A rental firm hires out equipment for mapping the depth of lakes, harbours and slow rivers. It needs a portable, battery-driven, uncrewed survey boat that carries an echo sounder along planned lines. Crews who have never used it carry it from car to bank, ground it on ramps, drive it through weed and return it dirty, from fresh and salt water. Its skin may reach 70 °C in the sun.

The firm's store must be able to change damaged drive parts without breaking hull joints. Batteries must change by hand without restarting the electronics, and anyone beside the boat must be able to stop it. Heading must come from satellites, because steel piles upset compasses. The pilot needs a view ahead and a warning of obstacles.

The boat must accept:
- the firm's batteries: 32.4 V, 23.1 Ah, 4 kg, 180 x 80 x 140 mm plus a 32 mm grip;
- its sounder: 0.84 kg, 12 V, a 72 mm barrel under an 86 mm collar, facing down into the water;
- antennas with N plugs.

The maker has a general machine, sheet-metal, plastics and composites shop, with suppliers for castings, mouldings, rubber, coatings and electronics.

| Item | Target |
|---|---|
| Volume | 300 a year |
| Size with the N-plug antennas unscrewed | at most 1,200 x 650 x 450 mm |
| Mass ready to launch | at most 25 kg |
| Payload, counting batteries and instruments | 30 kg |
| Lift at each of two carrying points | 100 N |
| Top speed | at least 5 m/s |
| Endurance at 2 m/s | at least 2.5 h |
| Water depth it floats in, ready to launch | at most 200 mm |
| Radio reach | at least 800 m |
| Power available with everything on | 1,640 W at 32.4 V |
| Protection | IP67 |
| Build cost | about €6,000 |

## Design

## What the bank and the water ask

I budget 20 kg ready to launch. Adding up the pieces gives about 22 kg, an estimate until one is weighed. Without packs and instruments that is 12.5 kg, so the full payload makes 42.5 kg all up.

Two people carry the boat. With its centre of mass estimated 657 mm from the bow, the stern grip takes 22 x 9.81 x 550/931 = 128 N. That exceeds the brief's 100 N, so I size the posts for 128 N with a jolt. Crews may lift it loaded and unevenly, so each handle and its deck must be proved at 42.5 x 9.81 = 417 N, with the skin at 70 °C.

## The choices that set the layout

| Choice | Taken | Rejected | What decides |
|---|---|---|---|
| Hull | one wide hull | two hulls, each 1 m x 150 mm | Adding 20.5 kg sinks 0.30 m² of waterplane 68 mm, against an estimated 54 mm here. One hull also needs only one hatch. |
| Thrust | two thrusters, 314 mm apart | one propeller and a rudder | Equal disc area needs 68 x √2 = 96 mm, which hangs 28 mm deeper. A rudder is weak at survey speed. |
| Drive | direct | reduction gear | 7,200 rpm x 68 mm pitch = 8.2 m/s of advance, so no gear is needed. |
| Batteries | two packs | one, or three | One leaves 748/2.5 = 299 W. Three make 26 kg. |
| Skins | vacuum-formed ASA, 2.5 mm | hand-laid composite; 5 mm rotomoulded polyethylene | Lay-up puts hand labour into 300 boats. Polyethylene skins weigh 5 x 0.95/(2.5 x 1.07) = 1.8 times as much. |

The cost aim decides the skins: three large formings need only female tools and a router.

## Keeping 42.5 kg afloat

The hull displaces an estimated 50 litres up to the deck edge. Side lobes widen it aft, where thrusters and electronics sit. A 1.5 mm liner makes a second skin, and two foam blocks carry its floor on the keel. The 295 N payload presses on one block's 80 mm wide foot with 295/(80 x 176) = 0.02 MPa.

At full payload about 13 mm of freeboard remains at the transom. That serves flat water only, and harbours have wash. The hull's sides must rise within the 450 - 392 = 58 mm left; how far, at what mass and from how thick a sheet has to be worked out, as a deeper draw thins the corners.

## A thruster that comes off from outside

Each thruster hangs on four M4 screws. Their inserts sit in blind holes, in doublers bonded inside the hull. A hollow stem on O-rings takes the three motor leads up to a plug under the hatch, so no cable runs outside.

The 68 mm propeller turns in a 70 mm bore, with 1 mm at the tips. Nine bars guard each intake. An open outlet would let fingers reach the blades, 38 mm inside. So six upright bars, 8 mm apart, are moulded into each outlet ring, with a cross bar that keeps them from spreading. Behind such a slot ISO 13857 asks 20 mm for adults. The bars cover 793 of the mouth's 3,526 mm², or 22%, at some cost in thrust, and must be tried in weed.

Held still at 7,200 rpm, the propeller should ask 0.94 N m, an estimate to be tested. The motor gives 1.06 N m at peak and 0.7 N m steadily. At nominal voltage, the drive's limit of 25 A x 32.4 V = 810 W caps torque at that speed below 810/754 = 1.07 N m, less losses, so full static thrust is for short bursts. Peak torque stresses the shaft most at the drive pin's 3 mm cross hole, where its polar moment is about 260 mm⁴: 1,060 x 4/260 = 16 MPa, before the notch's effect. I allow 150 N of thrust, to be tested. The aft 608 bearing takes it both ways, and the forward one floats.

## A lid that grows in the sun

ASA outgrows aluminium by about 66 x 10⁻⁶ per K. Over half of the 395 mm hatch frame and 50 K that is 0.65 mm. So lid and coaming each carry their frame on 1 mm acrylic foam tape. The coaming's bush holes leave 0.25 mm all round, but up to 174 mm from the middle they need 174 x 66 x 10⁻⁶ x 50 = 0.57 mm, so they must be widened.

Four knobs pull the lid onto steel collars 3 mm high. These set the squeeze of the 5 mm gasket, however hard a customer tightens. The packs lift straight out through the opening.

## Power and heat in a closed hull

Each pack feeds the bus through two 30 A fuses and an ideal diode. One pack can therefore carry both drives' 50 A in bursts, or keep the electronics on while the other is changed. Hands are in the hatch then, and even the drives' precharge could still turn a propeller. So a magnet in the lid works a sealed reed switch under the hatch frame. With the lid off, its relay on the power board opens both the contactor's coil circuit and the precharge, while the electronics stay on. The controller disarms when the coil's current stops. Shutting the lid therefore starts nothing: the contactor stays open and the throttles at zero until armed anew. A deck switch drops the contactor and with it both drives. The sounder gets regulated 12 V.

Drives and brake resistor sit on a plate on a 40 mm aluminium post, flush in the keel. The post alone conducts at 0.0655/(167 x 0.00126) = 0.31 K/W. With joints and water film I estimate 0.65 K/W, or 26 K at 40 W. Ashore no water cools it, so packs and electronics must be tested with the skin at 70 °C.

Pack leads are 6 mm² and drive leads 4 mm². Leads from the forward deck run in saddles along the liner's floor. Loops inside the controller let its cover lift for plugging.

## Seeing, steering and carrying

Satellite antennas stand 771 mm apart, near bow and stern. A 3 mm relative error then turns the heading by 0.2 degrees. Three rod antennas and a whip screw onto four deck sockets.

The camera is a bought pan-tilt dome. Its 45 g lens unit, taken 20 mm off the tilt axis, needs 0.009 N m against 0.02 N m rated. Pan turns about a vertical axis, so it works mainly against friction, with 0.03 N m rated. A bought radar watches ahead.

Both handles fold on stainless posts, and wave washers hold them where they are set.

## How the pieces are made

| Pieces | Material | Process and what it asks |
|---|---|---|
| Hull, liner, deck, lid | ASA | vacuum formed: draft, rounded corners, routed openings |
| Hatch frames, backings, tray, plates | aluminium 5052 | laser cut: flat blanks; the tray is bent |
| Ducts | PP-GF30 | injection moulded: every slot must draw |
| Lenses | PC | injection moulded: open underneath |
| Motor cans, caps, stems, cold post | aluminium 6061 | turned, hard anodised |
| Handles, propellers | aluminium A356 | investment cast; fits are machined |
| Shafts, posts, bushes | stainless 316 | turned; journals ground |
| Bumper, grips | EPDM | compression moulded |
| Sleeves, sounder well | ABS | turned, bonded in |
| Seals | sponge, silicone | cut flat |

Motors, bearings, shaft seals, drives, contactor, lid switch, connectors, antennas and the fender profile are bought.

## Closing the hull once

Doublers, sleeves, sounder well, cold post and keel foam are bonded into the hull, then the liner with the rest of the foam. The sounder follows. The deck is fitted out on the bench and bonded down, and the fender covers the seam. Tray, equipment plate and controller pass through the hatch and come out the same way. The thrusters follow from below; packs, lid, rods and whip go on last.

## Check

The model below lacks the higher sides and the wider bush holes; they, the handle test, the outlet bars' trial in weed and the open points below hold up its release.

| Target | Verdict |
|---|---|
| 300 a year | the processes suit 300/52 = 6 boats a week; hours for bonding and assembly have to be worked out |
| Size | met: 1,050 x 550 x 392 mm; 1,055 mm long while the stern handle swings |
| 25 kg | estimated 22 kg, 2 kg over my budget; to be weighed with the higher sides |
| 30 kg payload | flat water only, so missed in harbour wash; to be tested |
| 100 N a handle | to be tested, at 417 N and 70 °C; the castings, the deck and the posts' M6 studs, which take 128/2 x 48 = 3,072 N mm each at the stern, are not yet proven |
| 5 m/s | to be tested with the outlet bars in place; 39% slip at that speed |
| 2.5 h at 2 m/s | to be tested; 1,497 Wh allows 599 W |
| 200 mm of water | estimated 142 mm at the ducts, to be tested |
| 800 m radio | to be tested |
| 1,640 W | to be tested: the drives may draw 1,620 W and the electronics about 31 W, but the motors' steady 0.7 N m is only 528 W each, so full power is for bursts; held steadily, it needs stronger motors, unless the firm agrees to bursts |
| IP67 | to be tested |
| €6,000 | still to be costed; formed skins, flat laser-cut plates and bought fender profile serve it |

Weak spots that stay open:
- The boat trims about 2.6 degrees by the stern at launch; stowage must level it.
- The ducts are its lowest points and meet the ramp first; skids must be added, and share the 58 mm of height left.
- The stem sleeves end below the waterline, so their seals matter and need a soak test.
- The hull thins to about 1.5 mm at its tightest corner; the new sheet must mend that.
- The 4.6 litres of foam may not keep a flooded boat afloat; the volume needed must be calculated and fitted.
- Salt water will corrode the aluminium propellers on their stainless shafts wherever paint wears; anodes aren't in the model yet.

design.py (build123d, millimetres) builds the pieces and their assembly, and ends with product, the parts list, where each made piece names the folder of its shop programs. Its other words: bodies: what moves as one, the first standing still; joins: how the copies of a body hold; joints: a tree, each at 0 in the pose drawn; after: joints that move first; holds_by: the pair that keeps a setting, or hand, or load; loose: taken away before the rest moves; stops: copies that meet at the end of a range; cables: drawn only; order: each copy with the way it comes from, and how far; show: about six seconds of the product at work; comes_out: pulls right out; yearly: how many are made in a year; spec: the ratings, loads, sizes and flows of such a product; drives: what moves each axis; tools: tool points with their payload; balances: it walks, flies, swims or balances. Part 1 of 4:

FILE: design.py
"""Portable uncrewed survey boat with two ducted thrusters. x runs aft from the bow, port is -y."""

import functools
import math

from build123d import *


# ---- Skins. A plan is a half outline from bow to stern, as corners (x, y, radius).
WALL = 2.5
LINER_WALL, BOND = 1.5, 0.1  # the liner, and the glue line under plates
SHEER = 177.5  # underside of the hull's flange
LINER_SEAT = SHEER + WALL
DECK_SEAT = LINER_SEAT + LINER_WALL
DECK_FOOT = DECK_SEAT + WALL
KEEL, CHINE, HOUSE_TOP = 40, 75, 268
DECK_PLAN = [(36, 44, 82), (178, 155, 540), (420, 208, 1300), (625, 215, 200), (722, 262, 150), (958, 262, 30), (1012, 220, 25)]
FLANGE, FLANGE_BLEND = 10, 4
# The hull's table of offsets, one rib a row: blend along the boat, sheer (x, y), the side lobe's edge and root (x, y, z) where there is one,
# then chine, tunnel and keel edge (x, y, z, blend across), and the flat keel panel (x, y). Tunnels and keel panel
HULL_RIBS = [
    (12, (36, 17), None, None, (37, 15, 156, 7), (106, 8, 94, 34), (208, 5, 42, 80), (380, 3)),
    (26, (64, 66), None, None, (66, 64, 139, 7), (122, 37, 96, 26), (215, 12, 42, 66), (383, 7)),
    (7, (110, 105), None, None, (113, 103, 116, 7), (150, 68, 95, 20), (230, 20, 41, 50), (390, 12)),
    (100, (235, 171), None, None, (237, 168, 81, 7), (265, 122, 87, 16), (300, 36, 40, 26), (410, 20)),
    (105, (420, 210), None, None, (420, 207, CHINE, 7), (440, 142, 84, 14), (440, 66, KEEL, 12), (450, 28)),
    (14, (655, 214), (694, 213, 137), (694, 213, 122), (640, 211, CHINE, 7), (640, 130, 77, 12), (640, 84, KEEL, 12), (640, 28)),
    (14, (720, 260), (704, 241, 136), (724, 213, 122), (724, 211, CHINE, 7), (724, 94, CHINE, 10), (724, 76, KEEL, 10), (724, 28)),
    (12, (957, 261), (942, 240, 136), (942, 213, 122), (950, 211, CHINE, 7), (950, 94, CHINE, 10), (950, 76, KEEL, 10), (950, 28)),
    (6, (990, 217), (975, 213, 140), (975, 213, 122), (975, 211, CHINE, 7), (975, 94, CHINE, 10), (975, 76, KEEL, 10), (965, 28)),
    (12, (1008, 214), (1007, 213, 145), (1006, 212, 110), (1005, 211, CHINE, 7), (1005, 94, CHINE, 10), (1004, 76, KEEL, 10), (985, 28)),
    (10, (1008, 150), None, None, (1007, 150, 145, 5), (1006, 75, 110, 10), (1004, 38, KEEL, 10), (985, 14)),
]
# The deck's: blend along the boat, edge (x, y, z), foot and shoulder of the deckhouse (x, y, z, blend across), and its flat top (x, y).
DECK_RIBS = [
    (41, (36, 44, 201), (142, 48, 229, 60), (285, 26, 256, 70), (470, 10)),
    (116, (178, 155, 199), (232, 122, 227, 36), (330, 56, 257, 56), (475, 30)),
    (118, (420, 208, 200), (430, 151, 233, 24), (440, 76, 264, 30), (490, 55)),
    (40, (560, 213, 200), (560, 160, 231, 16), (555, 130, HOUSE_TOP, 9), (560, 100)),
    (40, (625, 215, 199), (640, 176, 229, 14), (640, 145, HOUSE_TOP, 7), (640, 110)),
    (35, (722, 262, 197), (725, 184, 227, 13), (725, 148, HOUSE_TOP, 7), (725, 110)),
    (16, (850, 262, 197), (868, 173, 226, 12), (862, 143, HOUSE_TOP, 7), (850, 110)),
    (16, (905, 262, 197), (905, 147, 225, 12), (898, 120, HOUSE_TOP, 7), (895, 104)),
    (11, (958, 262, 197), (960, 143, 224, 12), (950, 118, HOUSE_TOP, 7), (940, 104)),
    (12, (1012, 220, 197), (999, 141, 223, 10), (980, 117, HOUSE_TOP, 7), (970, 104)),
]
DECK_EDGE_LEAN, DECK_EDGE_BLEND = 2, 7
THRUSTER_Y, THRUSTER_Z = 157, 45
RECESS_X, RECESS_HALF, RECESS_ROOF = (802, 851), (37.5, 18), 92  # at the hull's bottom and at the roof
DRAIN_Z, DRAIN_D, DRAIN_THREAD = 62, 14, 10  # the transom's plug empties the room between the skins
BREATHER_X, BREATHER_D = 120, 4  # that room breathes through the liner's fore shelf

# ---- Deck features
CAMERA_X, PEDESTAL_Z = 367, 302
RADAR_SEAT_X, RADAR_Z = 291, 286
# The camera's pedestal: blend along its rim, top (x, y), foot (x, y, z)
PEDESTAL_RIBS = [
    (7, (RADAR_SEAT_X + 1, 39), (RADAR_SEAT_X - 1, 41, 256)),
    (6, (310, 40), (306, 43, 257)),
    (26, (333, 69), (330, 76, 253)),
    (26, (396, 69), (399, 76, 262)),
    (26, (436, 29), (442, 32, 269)),
]
LID_PLAN = [(456, 64, 105), (566, 135, 240), (760, 143, 900), (879, 134, 50)]
LID_Z, LID_TOP, LID_DRAFT = 271, 299, 9
COAMING_GAP, COAMING_FOOT = 4, [(-4, 1.7), (9, -8)]  # out from the lid's rim, above the deckhouse
GASKET, GASKET_SQUEEZED, LID_FRAME = 5, 3, 4  # soft closed-cell EPDM sponge (ASTM D1056 2A1), and the ring that presses it evenly
FRAME_BOND = 1  # acrylic foam tape, on which lid and deck grow in the sun past their aluminium frames
COAMING_TOP = LID_TOP - WALL - FRAME_BOND - LID_FRAME - GASKET_SQUEEZED
GNSS_X, GNSS_BASELINE = 163, 771
GNSS_BOW_Z, GNSS_BOW_TILT, GNSS_STERN_Z = 233, 12, 286
GNSS_SEAT_R = 45
PLINTH = [(48, 0), (49.5, -16), (56, -21), (58, -54)]  # radius, z
SOCKETS = [(445, 179, 205, 0), (958, 197, 206, 25)]  # x, y, height of the pad, and how far the dust cap is turned inboard
SOCKET_PADS = [[(427, 162, 10), (494, 165, 30), (545, 225, 8), (427, 225, 8)], [(937, 176, 10), (1030, 162, 8), (1030, 250, 8), (937, 250, 8)]]
HANDLE_HALF = 73
BOW_POST_X, BOW_POST_Z, BOW_POST_TILT, POST_PAD_R = 108, 210, 14, 13
LAMP_AT, LAMP_RISE, LAMP_LEAN = (293, 133, 218), 8.5, 27
LAMP_PLAN = [(-116, 0, 5), (-4, 31, 25), (120, -2, 5), (0, -25, 330)]
LENS_ROWS = [(-89, 0, 4, 1.5), (-72, -7, 8, 8), (-48, -12, 15, 13), (-20, -15, 23, 16), (4, -16, 25, 16), (34, -15, 17, 14), (64, -10, 8, 10.5), (88, -4, 1.5, 5)]  # x, y inboard and outboard, height
LENS_HOLLOW = [(-80, -4, 6, 5), *LENS_ROWS[1:-1], (85, -4.8, 2.4, 5.6)]
LENS_WALL = 1.8
LAMP_BOARD, LAMP_BOARD_Y, LAMP_LEAD_X, LAMP_HOLE = (76, 16), 1, 32, 9
BOARD = 1.6

# ---- Fender, hatch and deck fittings
FENDER_Z, FENDER_OUT, FENDER_R = (173, 189), 13, 5.5
BUMPER_PLAN = [(4, 52, 96), (150, 166, 470), (400, 228, 10)]
BUMPER_Z, BUMPER_R, BUMPER_END = (171, 196), 10, (186, 210)  # its ends slant from the outer x to the inner one
KNOBS = [(562, 100), (825, 114)]
KNOB_SPAN, KNOB_HEIGHT, KNOB_HOLE, KNOB_WASHER = 36, 23, 7, 18
KNOB_STUD, KNOB_NECK = 25, (4.5, 18)  # the neck runs free in the lid frame's thread, which keeps knob and washer on the lid
LID_INSERT_X, LID_INSERT_D = 600, 6
LID_SWITCH, LID_SWITCH_AT, LID_MAGNET_X = (14, 23, 6), (857.5, 62), 841  # the magnet has the switch's size, and hangs inside the gasket
OPENING_PLAN = [(502, 81, 48), (770, 100, 900), (850, 100, 24)]  # the packs lift straight out through it
FRAME_INSET, GASKET_INSET, GASKET_WIDTH, FRAME = 14, 0.5, 7, 3
BUSH_D, BUSH_THREAD, BUSH_LENGTH, BUSH_MOUTH, BUSH_TAPPED, BUSH_DRILLED = 13, 10, 20, (6.5, 8.5), 17.5, 20
BUSH_HOLE = BUSH_THREAD + 0.5
HANDLE_D, HANDLE_SWELL, HANDLE_KNEE, FERRULE, HANDLE_EYE = 18, 3, (30, 78), 12.5, 21  # the knee is a radius and an angle
HANDLE_CORE, HANDLE_PIN = 12, 5
HANDLE_ANGLES = (8, -17)  # from square to their seats, leaning aft
HANDLE_STOP, FORK_ROOT = 17, 7.5  # so far inboard of square the fork's root lands on its post, which leaves the fingers their room
HANDLE_RANGES = ([-91, HANDLE_STOP - HANDLE_ANGLES[0]], [-HANDLE_STOP - HANDLE_ANGLES[1], 109])
POST_D, POST_COLLAR, POST_PIVOT, POST_HEIGHT, POST_TONGUE, POST_STUD = 13, (16, 2), 13, 21, 6, 15
WAVE_GAP, POST_BEDDING = 0.6, 6.2  # the studs are bedded in sealant in their backing plates
GNSS_D, GNSS_HEIGHT, GNSS_RING, GNSS_LIP, GNSS_SCREW_R, GNSS_HOLE = 62, 15, (88, 3.5), (66, 2), 38, 16
GNSS_COLLAR = (65, 7)
CAMERA_R, DOME_R, DOME_Z, BALL_R, CAMERA_SCREW_R, CAMERA_HOLE = 65, 39, 51, 34, 42, 20
BEZEL = [(2 * DOME_R, 42.5), (2 * DOME_R + 4, 42.5), (108, 35.5), (109, 33)]  # diameter, z
RADAR, RADAR_BACK, RADAR_SCREWS, RADAR_DROP, RADAR_HOLE, RADAR_PAD = (80, 58, 17), 3, (48, 22), 8, 12, (60, 34)
N_THREAD, N_PITCH, N_FLANGE, N_HOLES, N_HOLE = 15.875, 25.4 / 24, 25.4, 18.2, 13  # N-type flange socket, 5/8-24 UNEF
SHEET_GASKET, SHEET_SQUEEZED = 1, 0.8
ANTENNA_Z, ROD_D, ROD_LENGTHS, WHIP_LENGTH = 9, 19, (456, 332), 305
SWITCH_AT, SWITCH_D = (957, -73), 19
VENT_Y, VENT_HOLE, VENT_PATCH = 32, 3, (19, 0.3)
BACKING, HANDLE_BACKING, TAPPED_BACKING = 2, 3, 8

# ---- Thruster. Motor sizes run aft along the axis from the can's forward end
DUCT_X, DUCT_LENGTH, DUCT_D, DUCT_BORE, DUCT_TAPER = 908, 64, 90, 82, 1.2
# The intake is open above the guard, under the hull's recess
GUARD = [(3, 0), (-16, 1), (-38, 8), (-60, 21), (-84, 38), (-108, 57), (-132, 77)]  # the bars' rise ahead of the duct
GUARD_SLOTS = [(6, 16, 0), (28, 38, 0), (50, 60, 90), (72, 82, 90), (94, 106, 90)]  # from, to and line of draw, in degrees from the bottom
MOUNT_X, MOUNT_HALF, MOUNT_GAP, MOUNT, MOUNT_SCREWS = (-136, 92), 51, 33, 3, [(-122, 34), (75, 43)]
BLOCK, YOKE, YOKE_SIDE, YOKE_BOND, MOUNT_INSERT = (24, 92, 15), (20, 23), (51.2, 52), 0.5, (5.6, 8)  # the doublers that take those screws
DUCT_SEAL, DUCT_SEAL_X, DUCT_SEAL_SQUEEZE = 6, 24, 1.3
CAN_X, CAN_LENGTH, CAN_D, CAN_BORES = 885, 92, 46, (40, 39)
STACK, WINDING, AIR_GAP, ROTOR_D = (25, 69), 7, 0.5, 22
CARRIER_Z, CARRIER_BORE, CARRIER_LEAD_IN, CARRIER_D, STRUT, CAN_COLLAR, PRESS = (28, 44), 47, 0.5, 53, 7, (50, 3), 0.08  # the can's seat is knurled
SPIGOT, SLIP, CAP_SCREW_Z, CAP_GROOVE_Z = 14, 0.05, 5, 9.8
MOUTH, MOUTH_RAMP = 1, (7.7, 9.2)  # the can's mouths are wider than the O-rings, which pass the screw holes untouched
CORD, GROOVE_DEPTH, GROOVE = 1.5, 1.2, 2.1  # O-ring cord and its groove
NOSE_STRAIGHT, NOSE_ROOM, LEAD_SLOT = 13, (18, -20), (9, 17.5, -6)
BEARING = (8, 22, 7)  # 608
BEARINGS_Z = (7, 81)
SEAL, SEALS_Z, TAIL_END, TAIL_D, TAIL_HOLE = (8, 16, 5), (95.5, 100.5), 106, 26, 9
CIRCLIP_GROOVE, E_CLIP_GROOVE = (23, 1.1), (7, 0.95)  # DIN 472 22, DIN 6799 7
ROTOR_SEAT, SHAFT_END, PIN_Z, PIN = 10, 145, 111, (3, 20)
PROPELLER_D, PITCH, BLADES, BLADE_ANGLE, BLADE_ROOT, BLADE_TIP, BLADE_EDGE = 68, 68, 3, 84, 5, 2.2, 1.2
HUB_Z, HUB_D = (108, 134), 24
STEM_Z, STEM_SEAT, STEM_FACE, STEM_LENGTH = -11, 11.5, 20.5, 48
STEM_D, STEM_PLAY, STEM_WAIST, STEM_BORE, STEM_LAND, STEM_RINGS, STEM_FLOAT = 16, 0.15, 14, 10, 8.5, (2, 5.4), 0.5
HULL_SOCKET_D, HULL_SOCKET_FLANGE, HULL_SOCKET_LENGTH = 22, (32, 3), 38
PLUG_D, PLUG_LENGTH, PLUG_PINS, PLUG_AT, PLUG_RISE, LEAD_D, BUNDLE_D = 13, 18, 8, (820, 108), 10, 3, 7.2
OUTLET_D, OUTLET_LENGTH, OUTLET_STRAIGHT, OUTLET_END, OUTLET_SCREWS = 86, 82, 30, 73, (120, 180, 240)
OUTLET_BORE = [(79, -SPIGOT), (73, 3 - SPIGOT), (73, 8), (70, 21), (70, 51), (67, OUTLET_LENGTH)]
OUTLET_BARS = (10, 2, 8)  # pitch, thickness and depth of the bars that keep fingers from the blades

# ---- Inside the hull
TUB_PLAN = [(295, 122, 40), (450, 194, 280), (992, 198, 25)]
TUB_Z, TUB_DRAFT = 102, 3
FLOOR = TUB_Z + LINER_WALL
SOUNDER_X, SOUNDER_D, SOUNDER_COLLAR, WELL_D, WELL_FLANGE, WELL_HEIGHT, WELL_SCREW_R = 474, 72, 86, 86, (92, 3), 68, 39.5
COLD_POST_X, COLD_POST_D, COLD_POST_FLANGE, COLD_POST_SCREW_R = 772, 40, (64, 3), 11
LINER_PLAY, COLLAR_PLAY, COLLAR_WIDTH = 2.5, 0.2, 11  # round what passes through the liner's floor
KEEL_FLOATS_X, KEEL_FLOAT_LENGTH = (620, 897), 176  # sanded to the floor's template where they stand proud, and bedded in paste where they fall short
KEEL_FLOAT_SIDE = [(40, KEEL + WALL + BOND), (80, TUB_Z - 5), (80, TUB_Z - BOND)]  # y, z
PAYLOAD_X = 560  # a full load centred here trims the boat within a degree, with the water at the fender
BOW_FLOAT, BOW_FLOAT_X = (130, 210, 55), 215
LOBE_FLOAT, LOBE_FLOAT_AT = (210, 34, 36), (830, 221)
STUD_BASE = (22, 2)
SHELF = FLOOR + STUD_BASE[1]
PACK, PACK_X = (180, 80, 140), 624
TRAY_SHEET, TRAY_RADIUS, TRAY_PLAY, TRAY_FLANGE, TRAY_RELIEF = 1.5, 1.5, 2, 30, 3
PACK_GRIP, PACK_PLUG_X = (100, 16, 32), (77, 86)
TRAY_STUDS, STRAP_X, STRAP, STRAP_SLOT, STRAP_SLOT_Z = (150, 100), 63, (25, 1.5), (28, 4), 22
PLATE_PLAN, PLATE, PLATE_STUDS = [(724, 87, 24), (980, 87, 5)], 3, [(738, 64), (840, 79)]  # it passes through the hatch, and all its fixings lie under the opening
PLATE_FOOT = (972, 45)
GEAR_Z = SHELF + PLATE
BOX_X, BOX, BOX_WALL, BOX_FLOOR, BOX_LEDGE, BOX_NOTCHES, COVER = 792, (110, 150, 46), 3, 2, 10, (10, 22), 3
BOX_SCREWS, CONTROL_SCREWS = (100, 140), (78, 118)
BOX_GASKET, BOX_LAND = 2, (6, 1.3)  # closed-cell sponge, and the lands round the screws on which the cover stops
PILLARS, PILLAR, CONTROL_SHELF = (70, 161), 50, (110, 174, 2)
RECEIVER, RECEIVER_AT, RADIO, RADIO_AT, HEADER = (46, 71), (-19, 0), (30, 51), (24, -18), 8
CARD_HOLE_INSET = 3.5
# Each line's M12 port in the cover, and its plug on the control board
LINES = {"radar": ((-7, -28), (-22, -64)), "port lamp": ((-7, -56), (-22, -51)), "sounder": ((-37, 47), (-20, 51)), "starboard lamp": ((-7, 56), (-20, 64)),
         "serial 2": ((-7, 0), (0, 51)), "serial 3": ((-7, 28), (0, 64)), "RS485": ((21, 28), (20, 51)), "starboard drive": ((21, 56), (20, 64)),
         "power": ((21, 0), (0, -51)), "port drive": ((21, -56), (-7, -64)), "leak probe": ((21, -28), (6, -64))}
M12_PORTS = {name: place for name, (place, _) in LINES.items()}
RJ45_PORTS, RJ45_DEPTH = [(-37, -14), (-37, -47)], 20
SMA_PORTS = [(44, -50 + 20 * k) for k in range(6)]
SIM_PORT, SIM_HEIGHT, SIM_DEPTH = (-37, 18), 6, 12
PORT_THREADS = {"M12": (12, 1), "SIM": (16, 1), "RJ45": (20, 1), "SMA": (6.35, 25.4 / 36)}  # SMA: 1/4-36 UNS
POWER_X, POWER_BOX, POWER_LID, POWER_WALL, POWER_POST, POWER_BOSS, POWER_BOX_SCREWS = 915, (130, 180, 60), 15, 2.5, 15, 9, (114, 164)
GLANDS_Y, GLAND_Z, GLAND_THREAD = [30 * k for k in range(-2, 3)], 35, (20, 1.5, 9)
POWER_BOARD, POWER_NOTCH, POWER_SCREWS = (110, 170), 11, [(x, y) for x in (-49, 49) for y in (-62, 0, 62)]
POWER_PLUGS = {"port pack": (-43, -28), "starboard pack": (-43, 28), "contactor": (19, 40), "port drive": (27, 2), "starboard drive": (38, 2),
               "brake resistor": (49, 39), "controller": (22, -76), "switch": (2, -60), "coil": (20, -64), "lid switch": (-8, 8)}
FUSE_X, FUSE_PITCH, DRIVE_FUSE_Y, FUSE_PEG, TERMINAL_PITCH = -26, 10, 22, 2.4, 15
DRIVE, DRIVE_AT, DRIVE_SCREWS = (70, 42, 20), (COLD_POST_X, 28), (80, 32)
RESISTOR, RESISTOR_AT, RESISTOR_SCREWS = (50, 14, 15), (790, -65), (39.7, 21.4)
CONTACTOR, CONTACTOR_AT, CONTACTOR_SCREWS = (44, 36, 40), (-10, 66), (54, 26)  # on the power board
EAR = 2  # the mounting flange of drives, resistor and contactor
PROBE, PROBE_AT = (24, 10, 4), (962, -112)
PORT_HEIGHT, XT60_PITCH, SERVICE_LOOP = 22, 7.2, 15
LOOM_Y, SADDLES_X = 128, (560, 660)
# Blind holes: depth tapped, depth drilled
BACKING_HOLE, SHORT_HOLE, TAIL_CAP_HOLE, NOSE_HOLE, LONG_HOLE, WELL_HOLE, COLD_POST_HOLE = (5.4, 6.2), (5.5, 6.7), (6, 7.2), (6.5, 8), (8, 10), (10, 12), (11, 13)


# ---------------------------------------------------------------- outlines and lofted bodies
def tan(degrees):
    return math.tan(math.radians(degrees))


def both_sides(half):
    """The whole outline of a half plan."""
    return half + [(x, -y, r) for x, y, r in reversed(half)]


def on_side(corners, side):
    return [(x, side * y, r) for x, y, r in corners]


def oblong(x0, x1, y0, y1, r):
    return [(x0, y0, r), (x1, y0, r), (x1, y1, r), (x0, y1, r)]


def outline(corners, z=0.0, inset=0.0):
    """A level face bounded by straights and arcs: the polygon of corners (x, y, radius), moved inward by inset."""
    points = [Vector(x, y, z) for x, y, _ in corners]
    radii = [r for *_, r in corners]
    if sum(a.cross(b).Z for a, b in zip(points, points[1:] + points[:1])) < 0:
        points, radii = points[::-1], radii[::-1]
    arcs = []
    for before, p, after, r in zip(points[-1:] + points[:-1], points, points[1:] + points[:1], radii):
        a, b = (p - before).normalized(), (after - p).normalized()
        half = math.atan2(a.cross(b).Z, a.dot(b)) / 2
        inward = Vector(0, 0, 1).cross(a + b).normalized()
        p, r = p + inward * (inset / math.cos(half)), math.copysign(r, half) - inset
        arcs.append((p - a * (r * math.tan(half)), p + inward * (r / math.cos(half) - r), p + b * (r * math.tan(half))))
    rim = []
    for arc, following in zip(arcs, arcs[1:] + arcs[:1]):
        rim += [Edge.make_three_point_arc(*arc), Edge.make_line(arc[2], following[0])]
    return Face(Wire(rim))


def between(*sections):
    """The ruled solid through level sections."""
    return Solid.make_loft([s.outer_wire() for s in sections], ruled=True)


def drafted(corners, z0, z1, draft, inset=0.0):
    """A prism that has the outline at z0 and narrows toward z1 by the draft angle."""
    return between(outline(corners, z0, inset), outline(corners, z1, inset + abs(z1 - z0) * tan(draft)))


def level_edges(shape, z):
    return [e for e in shape.edges() if all(abs((e @ t).Z - z) < 1e-3 for t in (0, 0.4, 1))]


def rounded(solid, z, radius):
    """The solid with its rim at height z rounded."""
    return solid.fillet(radius, level_edges(solid, z))


def along(points, blends, t):
    """The place at t on a polygon whose corners are blended: even spans of t are its straights, odd ones its blends."""
    def mix(a, b, f):
        return [u + (v - u) * f for u, v in zip(a, b)]

    def straight(k):
        a, b = points[k], points[k + 1]
        length = max(math.dist(a[:3], b[:3]), (blends[k] + blends[k + 1]) / 0.92)
        return mix(a, b, blends[k] / length), mix(b, a, blends[k + 1] / length)

    span = min(max(math.floor(t), 0), 2 * len(points) - 4)
    k, f = span // 2, t - span
    if span % 2 == 0:
        return mix(*straight(k), f)
    return mix(mix(straight(k)[1], points[k + 1], f), mix(points[k + 1], straight(k + 1)[0], f), f)


def faired(ribs, blends, wall, up, brim=0.0):
    """The faces lofted round the centre line through half ribs of points (x, y, z, blend across), from a level rim to a level cap, and the rim's wire.
    The faces are moved inward by wall; up is 1 if the cap faces upward; brim carries the rim outward as the start of a flange."""
    lines = [[(line[0][0], 0, *line[0][2:]), *line, (line[-1][0], 0, *line[-1][2:])] for line in zip(*ribs)]
    last_u, last_v = 2 * len(ribs) + 1, 2 * (len(lines) + bool(brim)) - 3

    @functools.cache
    def rib(u):
        points = [along(line, [0, *blends, 0], u) for line in lines]
        a, b = (Vector(along(lines[0], [0, *blends, 0], u + du)[:3]) for du in (-1e-6, 1e-6))
        return [(*(a + Vector(0, 0, brim).cross((b - a).normalized())), 0)] * bool(brim) + points

    def point(u, v):
        return Vector(along(rib(u), [p[3] for p in rib(u)], v)[:3])

    @functools.cache
    def moved(i, j):
        u, v = i / 3, j / 3
        normal = (point(u + 1e-3, v) - point(u - 1e-3, v)).normalized().cross((point(u, v + 1e-3) - point(u, v - 1e-3)).normalized())
        fullness = 1.08 if brim and 1 < v <= 2 else 1  # the sheet thins least at the flange's root
        p = point(u, v) + (normal.normalized() if 0 < v < last_v else Vector(0, 0, -1)) * (up * wall * fullness)
        return Vector(p.X, p.Y * (0 < u < last_u), p.Z)

    def poles(a, b, c, d):
        return [a, (b * 18 - a * 5 - c * 9 + d * 2) / 6, (c * 18 - d * 5 - b * 9 + a * 2) / 6, d]

    skin, rim, cap = [], [], []
    for i in range(last_u):
        for j in range(last_v):
            net = [poles(*row) for row in zip(*(poles(*(moved(3 * i + a, 3 * j + b) for b in range(4))) for a in range(4)))]
            for side in (1, -1):
                patch = [[(p.X, side * p.Y, p.Z) for p in row] for row in net]
                skin.append(Face.make_bezier_surface(patch))
                rim += [Edge.make_bezier(*patch[0])] * (j == 0)
                cap += [Edge.make_bezier(*patch[3])] * (j == last_v - 1)
    return skin + [Face(Wire(cap))], Wire(rim)


def flanged(skin, rim, z, depth, width):
    """The solid that a skin shuts off with a slab whose face is the flange round its rim."""
    edge = outline(both_sides(DECK_PLAN), z, -width)
    slab = [f for f in Solid.extrude(edge, (0, 0, depth)).faces() if abs(f.center().Z - z) > 1]
    return Solid(Shell([*skin, *slab, Face(edge.outer_wire(), [rim])]))


def lamp_plane(side):
    """The floor of a lamp's recess."""
    x, y, z = LAMP_AT
    return Pos(x, side * y, z) * Rot(0, -LAMP_RISE, 0) * Rot(-side * LAMP_LEAN, 0, 0)


def post_seat(end, side):
    """Where a handle post stands, at the bow (0) or on the deckhouse's raked aft face (1)."""
    (x0, _, z0, _), (x1, _, z1, _) = DECK_RIBS[-1][2:4]
    x, z, tilt = [(BOW_POST_X, BOW_POST_Z, -BOW_POST_TILT), ((x0 + x1) / 2, (z0 + z1) / 2, math.degrees(math.atan2(z1 - z0, x0 - x1)))][end]
    return Pos(x, side * HANDLE_HALF, z) * Rot(0, tilt, 0)


GNSS_SEATS = [Pos(GNSS_X, 0, GNSS_BOW_Z) * Rot(0, -GNSS_BOW_TILT, 0), Pos(GNSS_X + GNSS_BASELINE, 0, GNSS_STERN_Z)]


@functools.cache
def hull_skin(wall):
    """The faired hull as a solid; with a wall, the room inside it."""
    ribs = []
    for _, sheer, edge, root, chine, tunnel, keel, panel in HULL_RIBS:
        sheer = (*sheer, SHEER)
        edge, root = [p or [a + (b - a) * k / 3 for a, b in zip(sheer, chine)] for k, p in ((1, edge), (2, root))]
        ribs.append([(*sheer, FLANGE_BLEND), (*edge, 6), (*root, 6), chine, tunnel, keel, (*panel, KEEL, 0)])
    skin, rim = faired(ribs, [r[0] for r in HULL_RIBS], wall, -1, FLANGE_BLEND + 1)
    return flanged(skin, rim, SHEER + wall, 10, FLANGE + wall)


@functools.cache
def deck_skin(wall):
    """The faired deck as a solid; with a wall, the room under it."""
    ribs = []
    for _, (x, y, z), foot, shoulder, top in DECK_RIBS:
        edge = Vector(x, y, z) + (Vector(top) - Vector(x, y)).normalized() * DECK_EDGE_LEAN
        ribs.append([(x, y, DECK_FOOT, FLANGE_BLEND), (*edge, DECK_EDGE_BLEND), foot, shoulder, (*top, HOUSE_TOP, 0)])
    skin, rim = faired(ribs, [r[0] for r in DECK_RIBS], wall, 1, FLANGE_BLEND + 1)
    return flanged(skin, rim, DECK_FOOT - wall, -10, FLANGE + wall)


def pedestal(wall):
    """The camera's pedestal with the radar's nose; its skirt runs out under the deck."""
    middle, hem = Vector(CAMERA_X, 0), PEDESTAL_Z - 70
    ribs = []
    for _, top, foot in PEDESTAL_RIBS:
        skirt = Vector(foot[:2]) + (Vector(foot[:2]) - middle).normalized() * ((foot[2] - hem) / tan(36))
        cap = middle + (Vector(top) - middle) * 0.7
        ribs.append([(skirt.X, skirt.Y, hem, 0), (*foot, 7), (*top, PEDESTAL_Z, 7), (cap.X, cap.Y, PEDESTAL_Z, 0)])
    skin, rim = faired(ribs, [r[0] for r in PEDESTAL_RIBS], wall, 1)
    return Solid(Shell([*skin, Face(rim)]))


def inward(flank, wall):
    """A flank of points (out, z) that falls from a level top, moved inward by wall; the sheet stays a little fuller at its foot."""
    points = [Vector(p) for p in flank]
    normals = [Vector(0, 1), *(Vector(0, 0, 1).cross(b - a).normalized() for a, b in zip(points, points[1:]))]
    top, *foot = (p - (m + n) * (wall / (1 + m.dot(n))) for p, m, n in zip(points, normals, normals[1:] + normals[-1:]))
    return [(top.X, top.Y), *((p.X, p.Y - wall / 10) for p in foot)]


def coaming(wall):
    """The hatch's raised rim, which the lid overlaps."""
    flank = inward([(-COAMING_GAP - (COAMING_TOP - LID_Z) * tan(LID_DRAFT), COAMING_TOP), *((out, HOUSE_TOP + z) for out, z in COAMING_FOOT)], wall)
    solid = between(*(outline(both_sides(LID_PLAN), z, -out) for out, z in reversed(flank)))
    return rounded(rounded(solid, flank[0][1], 6 - wall), flank[1][1], 6 + wall / 2)


def mound(radius, slope, wall):
    """A round pad whose seat lies at z = 0 and whose flank falls at the slope into the deck."""
    top = radius - wall * tan(slope / 2)
    return Solid.make_cone(top + 9 / tan(slope), top, 9, Plane.XY.offset(-9 - wall))


def dish(radius, slope, wall):
    """What is taken out of the deck above such a seat."""
    floor = radius + wall * tan(slope / 2)
    return Solid.make_cone(floor, floor + 20 / tan(slope), 20, Plane.XY.offset(-wall))


def plinth(wall):
    """The stern antenna's plinth."""
    flank = inward(PLINTH, wall)
    with BuildPart() as body:
        with BuildSketch(Plane.XZ) as half:
            Polygon((0, -wall), (0, flank[-1][1]), *reversed(flank), align=None)
            for corner, radius in zip(flank, (5.5 - wall, 6 + wall / 2, 6 - wall)):
                fillet(half.vertices().sort_by_distance(corner)[0], radius)
        revolve(axis=Axis.Z)
    return body.part


def hollow(corners, z, draft, wall):
    """What is taken out of the deck above a level floor."""
    return rounded(drafted(corners, z - wall, z + 42, -draft, -wall * tan(45 - draft / 2)), z - wall, 4 + 0.7 * wall)


@functools.cache
def deck_body(wall):
    """The deck with all its features as a solid; with a wall, the room under it."""
    with BuildPart() as deck:
        add(deck_skin(wall))
        add(pedestal(wall))
        add(coaming(wall))
        add(GNSS_SEATS[1] * plinth(wall))
        add(GNSS_SEATS[0] * mound(GNSS_SEAT_R, 32, wall))
        for side in (-1, 1):
            add(post_seat(0, side) * dish(POST_PAD_R, 32, wall), mode=Mode.SUBTRACT)
            add(post_seat(0, side) * mound(POST_PAD_R - 1, 48, wall))
            for pad, (_, _, z, _) in zip(SOCKET_PADS, SOCKETS):
                add(hollow(on_side(pad, side), z, 30, wall), mode=Mode.SUBTRACT)
            add(lamp_plane(side) * hollow(on_side(LAMP_PLAN, side), 0, 45, wall), mode=Mode.SUBTRACT)
    return deck.part


def recess_half(z, out):
    """Half the width of the hull's recess at a height, with its flanks moved outward."""
    (y0, y1), rise = RECESS_HALF, RECESS_ROOF - CHINE
    return y0 + ((y1 - y0) * (z - CHINE) + out * math.hypot(y1 - y0, rise)) / rise


@functools.cache
def hull_body(wall):
    """The hull with the thrusters' recesses as a solid; with a wall, the room inside it."""
    (x0, x1), rise = RECESS_X, RECESS_ROOF - CHINE
    with BuildPart() as hull:
        add(hull_skin(wall))
        for y in (-THRUSTER_Y, THRUSTER_Y):
            sections = []
            for z in (CHINE - 3, RECESS_ROOF + wall):
                x = x0 + ((x1 - x0) * (z - CHINE) - wall * math.hypot(x1 - x0, rise)) / rise
                half = recess_half(z, wall)
                sections.append(outline(oblong(x, 1050, y - half, y + half, 10 + wall), z))
            add(between(*sections), mode=Mode.SUBTRACT)
    return hull.part


def lid_body(wall, below=0.0):
    """The hatch lid as a solid that runs on below its rim; with a wall, the room under it."""
    inset = wall / math.cos(math.radians(LID_DRAFT)) - below * tan(LID_DRAFT)
    return rounded(drafted(both_sides(LID_PLAN), LID_Z - below, LID_TOP - wall, LID_DRAFT, inset), LID_TOP - wall, 5 - wall)


# ---------------------------------------------------------------- features that many pieces share
LOW = (Align.CENTER, Align.CENTER, Align.MIN)
SIDES = (-1, 1)  # port, starboard
FLIP = Rot(180, 0, 0)


def turned(*profile):
    """The solid that a closed profile of (diameter, z) sweeps about z."""
    return Solid.revolve(Face(Wire.make_polygon([(d / 2, 0, z) for d, z in profile])), 360, Axis.Z)


def ring(bore, outside, z0, z1):
    return turned((bore, z0), (outside, z0), (outside, z1), (bore, z1))


def slab(corners, z0, z1, inset=0.0):
    return Solid.extrude(outline(corners, z0, inset), (0, 0, z1 - z0))


def centred(length, width, r):
    return oblong(-length / 2, length / 2, -width / 2, width / 2, r)


def grid(pitches, x=0.0, y=0.0):
    return [(x + a * pitches[0] / 2, y + b * pitches[1] / 2) for a in SIDES for b in SIDES]


def mirrored(places):
    return [(x, side * y) for x, y in places for side in SIDES]


def on_circle(r, count, start=0.0):
    return [(r * math.cos(a), r * math.sin(a)) for a in (math.radians(start + 360 * k / count) for k in range(count))]


def radial(angle, r, z):
    """A place on a cylinder about z, with its own z pointing outward."""
    return Rot(0, 0, angle) * Pos(r, 0, z) * Rot(0, 90, 0)


def tapped_hole(size, core, tapped, drilled):
    """A blind tapped hole from z = 0 down, with the drill's point."""
    return turned((0, 1), (size, 1), (size, -tapped), (core, -tapped), (core, -drilled), (0, -drilled - 0.3 * core))


def countersunk_hole(depth):
    """For an M3 countersunk screw whose head ends at z = 0."""
    return turned((0, 1), (8.72, 1), (3.4, -1.66), (3.4, -depth), (0, -depth))


def flat_plate(corners, thickness, *holes):
    """A plate on z = 0 with sets of holes (diameter, places)."""
    with BuildPart() as plate:
        with BuildSketch():
            add(outline(corners)) if isinstance(corners, list) else Circle(corners / 2)
            for d, places in holes:
                with Locations(places):
                    Circle(d / 2, mode=Mode.SUBTRACT)
        extrude(amount=thickness)
    return plate.part


# ---------------------------------------------------------------- seats on the skins
RADAR_LEAN = math.degrees(math.atan2(2, PEDESTAL_Z - PEDESTAL_RIBS[0][2][2]))
RADAR_SEAT = Pos(RADAR_SEAT_X + 1, 0, PEDESTAL_Z) * Rot(0, RADAR_LEAN, 0) * Plane((0, 0, RADAR_Z - PEDESTAL_Z), x_dir=(0, -1, 0), z_dir=(-1, 0, 0)).location
CAMERA_SEAT = Pos(CAMERA_X, 0, PEDESTAL_Z)
SOCKET_SEATS = [Pos(x, side * y, z) * Rot(0, 0, -side * turn) for x, y, z, turn in SOCKETS for side in SIDES]
POST_SEATS = [post_seat(end, side) for end in (0, 1) for side in SIDES]
LAMP_SEATS = [lamp_plane(side) * Pos(0, side * LAMP_BOARD_Y) for side in SIDES]
SWITCH_SEAT, VENT_SEAT = Pos(*SWITCH_AT, HOUSE_TOP), post_seat(1, 0) * Pos(0, VENT_Y)
(TRANSOM_X, _, TRANSOM_Z, _), (HEEL_X, *_) = HULL_RIBS[-1][5:7]
TRANSOM_RAKE = math.degrees(math.atan2(TRANSOM_X - HEEL_X, TRANSOM_Z - KEEL))
DRAIN_SEAT = Pos(HEEL_X + (DRAIN_Z - KEEL) * tan(TRANSOM_RAKE), 0, DRAIN_Z) * Rot(0, 90 + TRANSOM_RAKE, 0)
RADAR_HOLES = grid(RADAR_SCREWS, y=-RADAR_DROP)
CAMERA_HOLES = on_circle(CAMERA_SCREW_R, 3)
GNSS_HOLES = on_circle(GNSS_SCREW_R, 4, 45)
SOCKET_HOLES = grid((N_HOLES, N_HOLES))
WELL_HOLES = on_circle(WELL_SCREW_R, 4, 45)
MOUNT_HOLES = mirrored(MOUNT_SCREWS)
COLD_POST_HOLES = on_circle(COLD_POST_SCREW_R, 2)
STEMS = mirrored([(CAN_X + STEM_Z, THRUSTER_Y)])
CENTRE = [(0, 0)]
# Drilled holes: each one's place on the outer skin, and its diameter
DECK_HOLES = [(seat * Pos(*p), d) for seats, places, d in [
    ([RADAR_SEAT], RADAR_HOLES, 3.4), ([RADAR_SEAT], [(0, -RADAR_DROP)], RADAR_HOLE),
    ([CAMERA_SEAT], CAMERA_HOLES, 4.5), ([CAMERA_SEAT], CENTRE, CAMERA_HOLE),
    (GNSS_SEATS, GNSS_HOLES, 3.4), (GNSS_SEATS, CENTRE, GNSS_HOLE),
    (SOCKET_SEATS, SOCKET_HOLES, 3.4), (SOCKET_SEATS, CENTRE, N_HOLE),
    (POST_SEATS, CENTRE, 6.6), ([SWITCH_SEAT], CENTRE, SWITCH_D + 0.5), ([VENT_SEAT], CENTRE, VENT_HOLE),
    (LAMP_SEATS, [(LAMP_LEAD_X, 0)], LAMP_HOLE),
    ([Pos(0, 0, COAMING_TOP)], mirrored(KNOBS), BUSH_HOLE)] for seat in seats for p in places]
HULL_HOLES = ([(Pos(DUCT_X + x, side * THRUSTER_Y + y, CHINE) * FLIP, 4.5) for side in SIDES for x, y in MOUNT_HOLES]
              + [(Pos(x, y, RECESS_ROOF) * FLIP, HULL_SOCKET_D + 0.2) for x, y in STEMS] + [(DRAIN_SEAT, DRAIN_D + 0.2)])
# Routed openings (x, y, diameter)
KEEL_OPENINGS = [(SOUNDER_X, 0, WELL_D + 0.2), (COLD_POST_X, 0, COLD_POST_D + 0.2)]
FLOOR_OPENINGS = [(x, y, d + 2 * LINER_PLAY) for x, y, d in [(SOUNDER_X, 0, WELL_D), (COLD_POST_X, 0, COLD_POST_D), *((*p, HULL_SOCKET_D) for p in STEMS)]]


# ---------------------------------------------------------------- hull, deck and hatch
def make_outer_hull():
    with BuildPart() as hull:
        add(hull_body(0))
        add(hull_body(WALL), mode=Mode.SUBTRACT)
        add([at * ring(0, d, -WALL - 1, 1) for at, d in HULL_HOLES], mode=Mode.SUBTRACT)
        for x, y, d in KEEL_OPENINGS:
            with Locations((x, y, KEEL)):
                Cylinder(d / 2, 10, mode=Mode.SUBTRACT)
    return hull.part


def liner_body(wall):
    """The inner skin as a solid: a tub under a slab at the sheer; with a wall, the room inside it."""
    with BuildPart() as body:
        add(drafted(both_sides(TUB_PLAN), LINER_SEAT + wall, TUB_Z + wall, TUB_DRAFT, wall))
        add(slab(both_sides(DECK_PLAN), LINER_SEAT + wall, LINER_SEAT + wall + 10, -FLANGE - wall))
        fillet(level_edges(body.part, TUB_Z + wall), 8 - wall)
        fillet(body.faces().filter_by(Axis.Z).sort_by(Axis.Z)[1].inner_wires()[0].edges(), 2.5 + wall)
    return body.part


def make_liner():
    with BuildPart() as liner:
        add(liner_body(0))
        add(liner_body(LINER_WALL), mode=Mode.SUBTRACT)
        for x, y, d in FLOOR_OPENINGS:
            with Locations((x, y, TUB_Z)):
                Cylinder(d / 2, 10, mode=Mode.SUBTRACT)
        with Locations((BREATHER_X, 0, DECK_SEAT)):
            Hole(BREATHER_D / 2, LINER_WALL + 1)
    return liner.part


def collar(d):
    """Slips over what passes through the liner's floor, wherever that stands, and is bonded to both."""
    return flat_plate(d + 2 * COLLAR_WIDTH, LINER_WALL, (d + COLLAR_PLAY, CENTRE))


def make_well_collar():
    return collar(WELL_D)


def make_cold_post_collar():
    return collar(COLD_POST_D)


def make_sleeve_collar():
    return collar(HULL_SOCKET_D)


def make_deck():
    with BuildPart() as deck:
        add(deck_body(0))
        add(deck_body(WALL), mode=Mode.SUBTRACT)
        add(slab(both_sides(OPENING_PLAN), COAMING_TOP - 5, COAMING_TOP + 1), mode=Mode.SUBTRACT)
        add([at * ring(0, d, -WALL - 1, 1) for at, d in DECK_HOLES], mode=Mode.SUBTRACT)
    return deck.part


def make_hatch_lid():
    with BuildPart() as lid:
        add(lid_body(0))
        add(lid_body(WALL, 1), mode=Mode.SUBTRACT)
        with Locations([(x, y, LID_TOP) for x, y in mirrored(KNOBS)]):
            Hole(KNOB_HOLE / 2, WALL + 1)
        with Locations((LID_INSERT_X, 0, LID_TOP)):
            Hole(LID_INSERT_D / 2, WALL + 1)
    return lid.part


def hatch_ring(thickness, hole):
    """Carries the knobs' force round the gasket."""
    with BuildPart() as frame:
        add(slab(both_sides(LID_PLAN), 0, thickness, FRAME_INSET))
        add(slab(both_sides(OPENING_PLAN), 0, thickness), mode=Mode.SUBTRACT)
        with Locations(mirrored(KNOBS)):
            Hole(hole / 2)
    return frame.part


def make_hatch_frame():
    return hatch_ring(FRAME, BUSH_THREAD)


def make_lid_frame():
    return hatch_ring(LID_FRAME, 6)


def make_frame_tape():
    return hatch_ring(FRAME_BOND, BUSH_HOLE)


def make_hatch_gasket():
    with BuildPart() as gasket:
        add(slab(both_sides(OPENING_PLAN), 0, GASKET, -GASKET_INSET - GASKET_WIDTH))
        add(slab(both_sides(OPENING_PLAN), 0, GASKET, -GASKET_INSET), mode=Mode.SUBTRACT)
    return gasket.part


BUSH = [(BUSH_THREAD - 1.6, -BUSH_LENGTH), (BUSH_THREAD, 0.8 - BUSH_LENGTH), (BUSH_THREAD, 0), (BUSH_D, 0), (BUSH_D, GASKET_SQUEEZED)]


def make_hatch_bush():
    """A blind nut for a knob; its collar is the lid's hard stop, and the knob's thread comes free in its mouth."""
    with BuildPart() as bush:
        add(turned((0, -BUSH_LENGTH), *BUSH, (0, GASKET_SQUEEZED)))
        add(Pos(0, 0, GASKET_SQUEEZED) * tapped_hole(6, 5, BUSH_TAPPED, BUSH_DRILLED), mode=Mode.SUBTRACT)
        with Locations((0, 0, GASKET_SQUEEZED)):
            Hole(BUSH_MOUTH[0] / 2, BUSH_MOUTH[1])
    return bush.part


def foam_block(size):
    with BuildPart() as block:
        Box(*size)
    return block.part


KEEL_FLOAT_SECTION = KEEL_FLOAT_SIDE + [(-y, z) for y, z in reversed(KEEL_FLOAT_SIDE)]


def make_keel_float():
    """Rigid foam, which carries the liner's floor on the keel, under packs and equipment."""
    with BuildPart() as block:
        with BuildSketch(Plane.YZ):
            Polygon(KEEL_FLOAT_SECTION, align=None)
        extrude(amount=KEEL_FLOAT_LENGTH / 2, both=True)
    return block.part


def make_bow_float():
    return foam_block(BOW_FLOAT)


def make_lobe_float():
    return foam_block(LOBE_FLOAT)


def seam_room():
    """The room that the bonded flanges and the skins beside them take inside the fender."""
    plan = both_sides(DECK_PLAN)
    with BuildPart() as room:
        add(slab(plan, SHEER - 20, SHEER, -6))
        add(slab(plan, SHEER, DECK_FOOT, -FLANGE))
        add(drafted(plan, DECK_FOOT, DECK_FOOT + FLANGE_BLEND, 45, -FLANGE_BLEND - 0.6))
        add(slab(plan, DECK_FOOT + FLANGE_BLEND, DECK_FOOT + 25, -0.6))
    return room.part


def make_fender():
    low, high = FENDER_Z
    with BuildPart() as fender:
        add(slab(both_sides(DECK_PLAN), low, high, -FENDER_OUT))
        fillet(level_edges(fender.part, low) + level_edges(fender.part, high), FENDER_R)
        add(seam_room(), mode=Mode.SUBTRACT)
        split(bisect_by=Plane.YZ.offset(BUMPER_END[1]))
    return fender.part


def bumper_body():
    (low, high), (outer, inner) = BUMPER_Z, BUMPER_END
    with BuildPart() as body:
        add(slab(both_sides(BUMPER_PLAN), low, high))
        fillet(level_edges(body.part, low) + level_edges(body.part, high), BUMPER_R)
        with BuildSketch():
            Polygon([(x, y) for x, y, _ in both_sides([(inner, 164, 0), (outer, 174, 0), (outer, 300, 0), (500, 300, 0)])][::-1], align=None)
        extrude(amount=high + 1, mode=Mode.SUBTRACT)
    return body.part


def make_bow_bumper():
    with BuildPart() as bumper:
        add(bumper_body())
        add(seam_room(), mode=Mode.SUBTRACT)
    return bumper.part


# ---------------------------------------------------------------- deck fittings
def handle_bow(d):
    """A round bar that arches from ferrule to ferrule."""
    r, angle = HANDLE_KNEE
    with BuildPart() as bow:
        with BuildLine(Plane.YZ) as path:
            rise = CenterArc((HANDLE_HALF - r, FERRULE), r, 0, angle)
            fall = CenterArc((r - HANDLE_HALF, FERRULE), r, 180 - angle, angle)
            TangentArc(rise @ 1, fall @ 0, tangent=rise % 1)
        with BuildSketch(Plane.XY.offset(FERRULE)):
            with Locations((0, HANDLE_HALF)):
                Circle(d / 2)
        sweep(path=path.wire())
    return bow.part


def grip_body():
    """The bow with a swell in the middle of its arch."""
    r, angle = HANDLE_KNEE
    reach, across = (HANDLE_HALF - r) / math.cos(math.radians(angle)), Rot(90, 0, 0)
    arch = Pos(0, 0, FERRULE - reach * math.sin(math.radians(angle)))
    sections = [arch * Rot((90 - angle) * k / 4, 0, 0) * Pos(0, 0, reach + r) * across * Wire.make_circle((HANDLE_D + HANDLE_SWELL * math.cos(k * math.pi / 8) ** 2) / 2) for k in range(-4, 5)]
    with BuildPart() as body:
        add(Solid.make_loft(sections))
        for side in SIDES:
            with BuildSketch(Plane.XY.offset(FERRULE)):
                with Locations((0, side * HANDLE_HALF)):
                    Circle(HANDLE_D / 2)
            revolve(axis=Axis((0, side * (HANDLE_HALF - r), FERRULE), (side, 0, 0)), revolution_arc=angle)
    return body.part


def handle_casting():
    with BuildPart() as casting:
        add(handle_bow(HANDLE_CORE))
        with Locations(mirrored([(0, HANDLE_HALF)])):
            Cylinder(HANDLE_D / 2, FERRULE, align=LOW)
            add(Rot(90, 0, 0) * turned((0, -10), (HANDLE_EYE - 5, -10), (HANDLE_EYE, -7.5), (HANDLE_EYE, 7.5), (HANDLE_EYE - 5, 10), (0, 10)))
    return casting.part


FORKS_Y, FORK = [side * HANDLE_HALF + WAVE_GAP / 2 for side in SIDES], POST_TONGUE + WAVE_GAP


def make_handle():
    """It folds about y; each end is a milled fork over a post's tongue and its wave washer."""
    with BuildPart() as handle:
        add(handle_casting())
        with Locations([(0, y, FORK_ROOT - HANDLE_EYE) for y in FORKS_Y]):
            Box(2 * HANDLE_EYE, FORK, HANDLE_EYE, align=LOW, mode=Mode.SUBTRACT)
        with Locations(Rot(90, 0, 0)):
            Hole(HANDLE_PIN / 2 + 0.05)
    return handle.part


def make_handle_grip():
    with BuildPart() as grip:
        add(grip_body())
        add(handle_bow(HANDLE_CORE), mode=Mode.SUBTRACT)
    return grip.part


POST_FOOT = [(4.4, -POST_STUD), (6, 0.8 - POST_STUD), (6, 0), (POST_COLLAR[0], 0)]
POST_HEAD = [POST_COLLAR, (POST_D, POST_COLLAR[1]), (POST_D, POST_HEIGHT)]
# The tongue's crown about the pivot (inboard, up): it falls away outboard, and its inboard slope is the stop
POST_CROWN = [(-8, 1.3), (-3, 6.3), *(tuple(Vector(run, FORK_ROOT).rotate(Axis.Z, -HANDLE_STOP))[:2] for run in (0, 6))]


def make_handle_post():
    with BuildPart() as post:
        add(turned((0, -POST_STUD), *POST_FOOT, *POST_HEAD, (0, POST_HEIGHT)))
        with Locations([(0, side * (POST_TONGUE / 2 + 5), POST_COLLAR[1]) for side in SIDES]):
            Box(20, 10, POST_HEIGHT, align=LOW, mode=Mode.SUBTRACT)
        with BuildSketch(Plane.XZ.shift_origin((0, 0, POST_PIVOT))):
            Polygon(*POST_CROWN, (POST_D, POST_D), (-POST_D, POST_D), align=None)
        extrude(amount=POST_TONGUE, both=True, mode=Mode.SUBTRACT)
        with Locations(Pos(0, 0, POST_PIVOT) * Rot(90, 0, 0)):
            Hole(HANDLE_PIN / 2)
    return post.part


def make_bow_handle_backing():
    return flat_plate(2 * POST_PAD_R - 6, HANDLE_BACKING, (POST_BEDDING, CENTRE))


def make_stern_handle_backing():
    return flat_plate(centred(28, 60, 4), HANDLE_BACKING, (POST_BEDDING, CENTRE))


def make_radar_backing():
    return flat_plate(centred(*RADAR_PAD, 3), BACKING, (3.4, grid(RADAR_SCREWS)), (RADAR_HOLE, CENTRE))


def make_radar_gasket():
    return flat_plate(centred(*RADAR_PAD, 3), SHEET_GASKET, (3.4, grid(RADAR_SCREWS)), (RADAR_HOLE, CENTRE))


def make_camera_backing():
    return flat_plate(2 * CAMERA_SCREW_R + 18, BACKING, (4.5, CAMERA_HOLES), (2 * CAMERA_SCREW_R - 18, CENTRE))


def tapped_backing(corners, bore, places):
    """Bonded under the deck; its threads are blind, so that no water follows a screw in."""
    with BuildPart() as backing:
        add(flat_plate(corners, TAPPED_BACKING, (bore, CENTRE)))
        add([Pos(x, y) * FLIP * tapped_hole(3, 2.5, *BACKING_HOLE) for x, y in places], mode=Mode.SUBTRACT)
    return backing.part


def make_antenna_backing():
    return tapped_backing(2 * GNSS_SCREW_R + 8, 2 * GNSS_SCREW_R - 12, GNSS_HOLES)


def make_socket_backing():
    return tapped_backing(centred(25, 25, 3.5), N_HOLE, SOCKET_HOLES)


def make_socket_gasket():
    return flat_plate(centred(28, 28, 3), SHEET_GASKET, (3.4, SOCKET_HOLES), (N_HOLE, CENTRE))

RING_OUTSIDE = [(GNSS_RING[0], 0), (GNSS_RING[0], GNSS_RING[1] - 1), (GNSS_RING[0] - 2, GNSS_RING[1]), (GNSS_COLLAR[0] + 2, GNSS_RING[1]), (GNSS_COLLAR[0], GNSS_RING[1] + 1), GNSS_COLLAR]
RING_INSIDE = [(GNSS_LIP[0] + 0.5, 0), (GNSS_LIP[0] + 0.5, GNSS_LIP[1]), (GNSS_D + 0.5, GNSS_LIP[1]), (GNSS_D + 0.5, GNSS_COLLAR[1])]


def make_antenna_ring():
    """Clamps a satellite antenna's lip to the deck."""
    height = GNSS_RING[1]
    with BuildPart() as clamp:
        add(turned(*RING_OUTSIDE, *reversed(RING_INSIDE)))
        add([Pos(x, y, height) * countersunk_hole(height + 1) for x, y in GNSS_HOLES], mode=Mode.SUBTRACT)
    return clamp.part


def lens_body(rows, wall):
    arches = [[Edge.make_bezier((x, y0 + wall, 0), (x, y0 + wall + (y1 - y0) / 12, (h - wall) * 4 / 3), (x, y1 - wall - (y1 - y0) / 12, (h - wall) * 4 / 3), (x, y1 - wall, 0)),
               Edge.make_line((x, y1 - wall, 0), (x, y0 + wall, 0))] for x, y0, y1, h in rows]
    return Solid.make_loft([Wire(arch) for arch in arches])


def make_starboard_lens():
    with BuildPart() as lens:
        add(lens_body(LENS_ROWS, 0))
        add(lens_body(LENS_HOLLOW, LENS_WALL), mode=Mode.SUBTRACT)
    return lens.part


def make_port_lens():
    with BuildPart() as lens:
        add(make_starboard_lens())
        mirror(about=Plane.XZ, mode=Mode.REPLACE)
    return lens.part


def make_lamp_board():
    return flat_plate(centred(*LAMP_BOARD, 2), BOARD)


# ---------------------------------------------------------------- thruster
CAP_SCREWS = [(angle, z) for z in (CAP_SCREW_Z, CAN_LENGTH - CAP_SCREW_Z) for angle in (0, 120, 240)]
STRUTS = [(angle, sum(CARRIER_Z) / 2) for angle in (0, 90, 180, 270)]
SUNK = 0.2  # heads on a round wall lie this far under its crest


def on_axis(x, y=0.0, z=0.0):
    """A place on a thruster's axis, with its own z pointing aft and its x up."""
    return Plane((x, y, z), x_dir=(0, 0, 1), z_dir=(1, 0, 0)).location


DUCT_TOP = CHINE - THRUSTER_Z
OUTLET_GAP = oblong(DUCT_LENGTH - 0.5, MOUNT_X[1] + 10, -MOUNT_GAP - 2, MOUNT_GAP + 2, 0.5)
DUCT_THROAT = [(0, -1), (DUCT_BORE - 0.1, -1), (DUCT_BORE + DUCT_TAPER, DUCT_LENGTH - 0.5), (DUCT_BORE + DUCT_TAPER + 1, DUCT_LENGTH)]


def guard_loft(section):
    """A section (up, across) carried forward along the guard's rise."""
    return Solid.make_loft([on_axis(x, 0, rise) * section for x, rise in GUARD])


def trough(r, height):
    """A half circle under two drafted walls."""
    y = r + height * tan(1)
    return Wire([Edge.make_three_point_arc((0, r), (-r, 0), (0, -r)), *Wire.make_polygon([(0, -r), (height, -y), (height, y), (0, r)], close=False).edges()])


def guard_room():
    """The room inside the guard, open upward."""
    return guard_loft(trough(DUCT_BORE / 2 - 0.5, 90)).split(Plane.YZ, Keep.BOTTOM)


def slot_side(angle, lean):
    """A line through the guard's wall, at an angle from the bottom."""
    middle = Vector(-(DUCT_D + DUCT_BORE) / 4, 0).rotate(Axis.Z, angle)
    return [middle + Vector(k, 0).rotate(Axis.Z, lean) for k in (6, -6)]


def duct_moulding():
    """Barrel, weed guard and mounting flange in one, about the x axis from the barrel's mouth. The lower slots draw downward, the upper ones sideways."""
    slots = [[*slot_side(a, min(a, pull - 2)), *reversed(slot_side(b, max(b, pull + 2)))] for a, b, pull in GUARD_SLOTS]
    with BuildPart() as duct:
        add(guard_loft(trough(DUCT_D / 2 - 0.5, 8)))
        add([guard_loft(Wire.make_polygon([(p.X, side * p.Y) for p in slot])) for slot in slots for side in SIDES], mode=Mode.SUBTRACT)
        split(bisect_by=Plane.XY.offset(DUCT_TOP - 1), keep=Keep.BOTTOM)
        with BuildSketch(Plane.XY.offset(DUCT_TOP - MOUNT)):
            add(outline(oblong(*MOUNT_X, -MOUNT_HALF, MOUNT_HALF, 8)))
            with Locations((-5, 0)):
                Rectangle(MOUNT_X[1] + 10, 2 * MOUNT_GAP, align=(Align.MIN, Align.CENTER), mode=Mode.SUBTRACT)
            add(outline(OUTLET_GAP), mode=Mode.SUBTRACT)
        extrude(amount=MOUNT)
        add(guard_room(), mode=Mode.SUBTRACT)
        add(on_axis(0) * turned((0, 0), (DUCT_BORE + 1, 0), (DUCT_D, 1.5), (DUCT_D, DUCT_LENGTH - 1.5), (DUCT_D - 3, DUCT_LENGTH), (0, DUCT_LENGTH)))
        add(on_axis(0) * turned(*DUCT_THROAT, (0, DUCT_LENGTH)), mode=Mode.SUBTRACT)
    return duct.part


DUCT_SCREWS = ([on_axis(CAN_X - DUCT_X) * radial(a, DUCT_D / 2 - SUNK, z) for a, z in STRUTS]
               + [on_axis(DUCT_LENGTH) * radial(a, DUCT_D / 2 - SUNK, -SPIGOT / 2) for a in OUTLET_SCREWS])


def make_duct():
    with BuildPart() as duct:
        add(duct_moulding())
        with Locations([(x, y, DUCT_TOP) for x, y in MOUNT_HOLES]):
            Hole(2.25, MOUNT)
        add([at * countersunk_hole(5) for at in DUCT_SCREWS], mode=Mode.SUBTRACT)
    return duct.part


def make_duct_seal():
    """Bonded in the hull's recess, it shuts this over the barrel, so that the intake draws no air from the transom."""
    flank = [(z - THRUSTER_Z, recess_half(z, 0)) for z in (CHINE, RECESS_ROOF)]
    with BuildPart() as dam:
        with BuildSketch():
            Polygon(*((up, -y) for up, y in flank), *reversed(flank), align=None)
            Circle(DUCT_D / 2 - DUCT_SEAL_SQUEEZE, mode=Mode.SUBTRACT)
        extrude(amount=DUCT_SEAL)
    return dam.part


BLOCK_HOLES, YOKE_HOLES = (mirrored([(0, y)]) for _, y in MOUNT_SCREWS)
INSERT_HOLE = (MOUNT_INSERT[0], MOUNT_INSERT[1] + 1.5)
DOUBLER_Z = CHINE + WALL + BOND


def insert_holes(places):
    d, depth = INSERT_HOLE
    return [Pos(x, y) * turned((0, -1), (d, -1), (d, depth), (0, depth + 0.3 * d)) for x, y in places]


def make_thruster_block():
    """A doubler of the hull's own plastic, bonded inside it ahead of the recess; its two inserts sit in blind holes."""
    with BuildPart() as block:
        Box(*BLOCK, align=LOW)
        add(insert_holes(BLOCK_HOLES), mode=Mode.SUBTRACT)
    return block.part


def yoke_section():
    """Across (x) and up (y) from the feet."""
    out = WALL + YOKE_BOND
    half = [(recess_half(RECESS_ROOF + out, out), RECESS_ROOF + out - DOUBLER_Z, 3.5), (recess_half(DOUBLER_Z, out), 0, 1), (YOKE_SIDE[0], 0, 4), (YOKE_SIDE[1], YOKE[1], 4)]
    return outline(half + [(-x, y, r) for x, y, r in reversed(half)])


def make_thruster_yoke():
    """The aft doubler straddles the recess, and is bonded to its roof and flanks and to the hull's bottom and side."""
    with BuildPart() as yoke:
        with BuildSketch(Plane.YZ):
            add(yoke_section())
        extrude(amount=YOKE[0] / 2, both=True)
        add(insert_holes(YOKE_HOLES), mode=Mode.SUBTRACT)
    return yoke.part
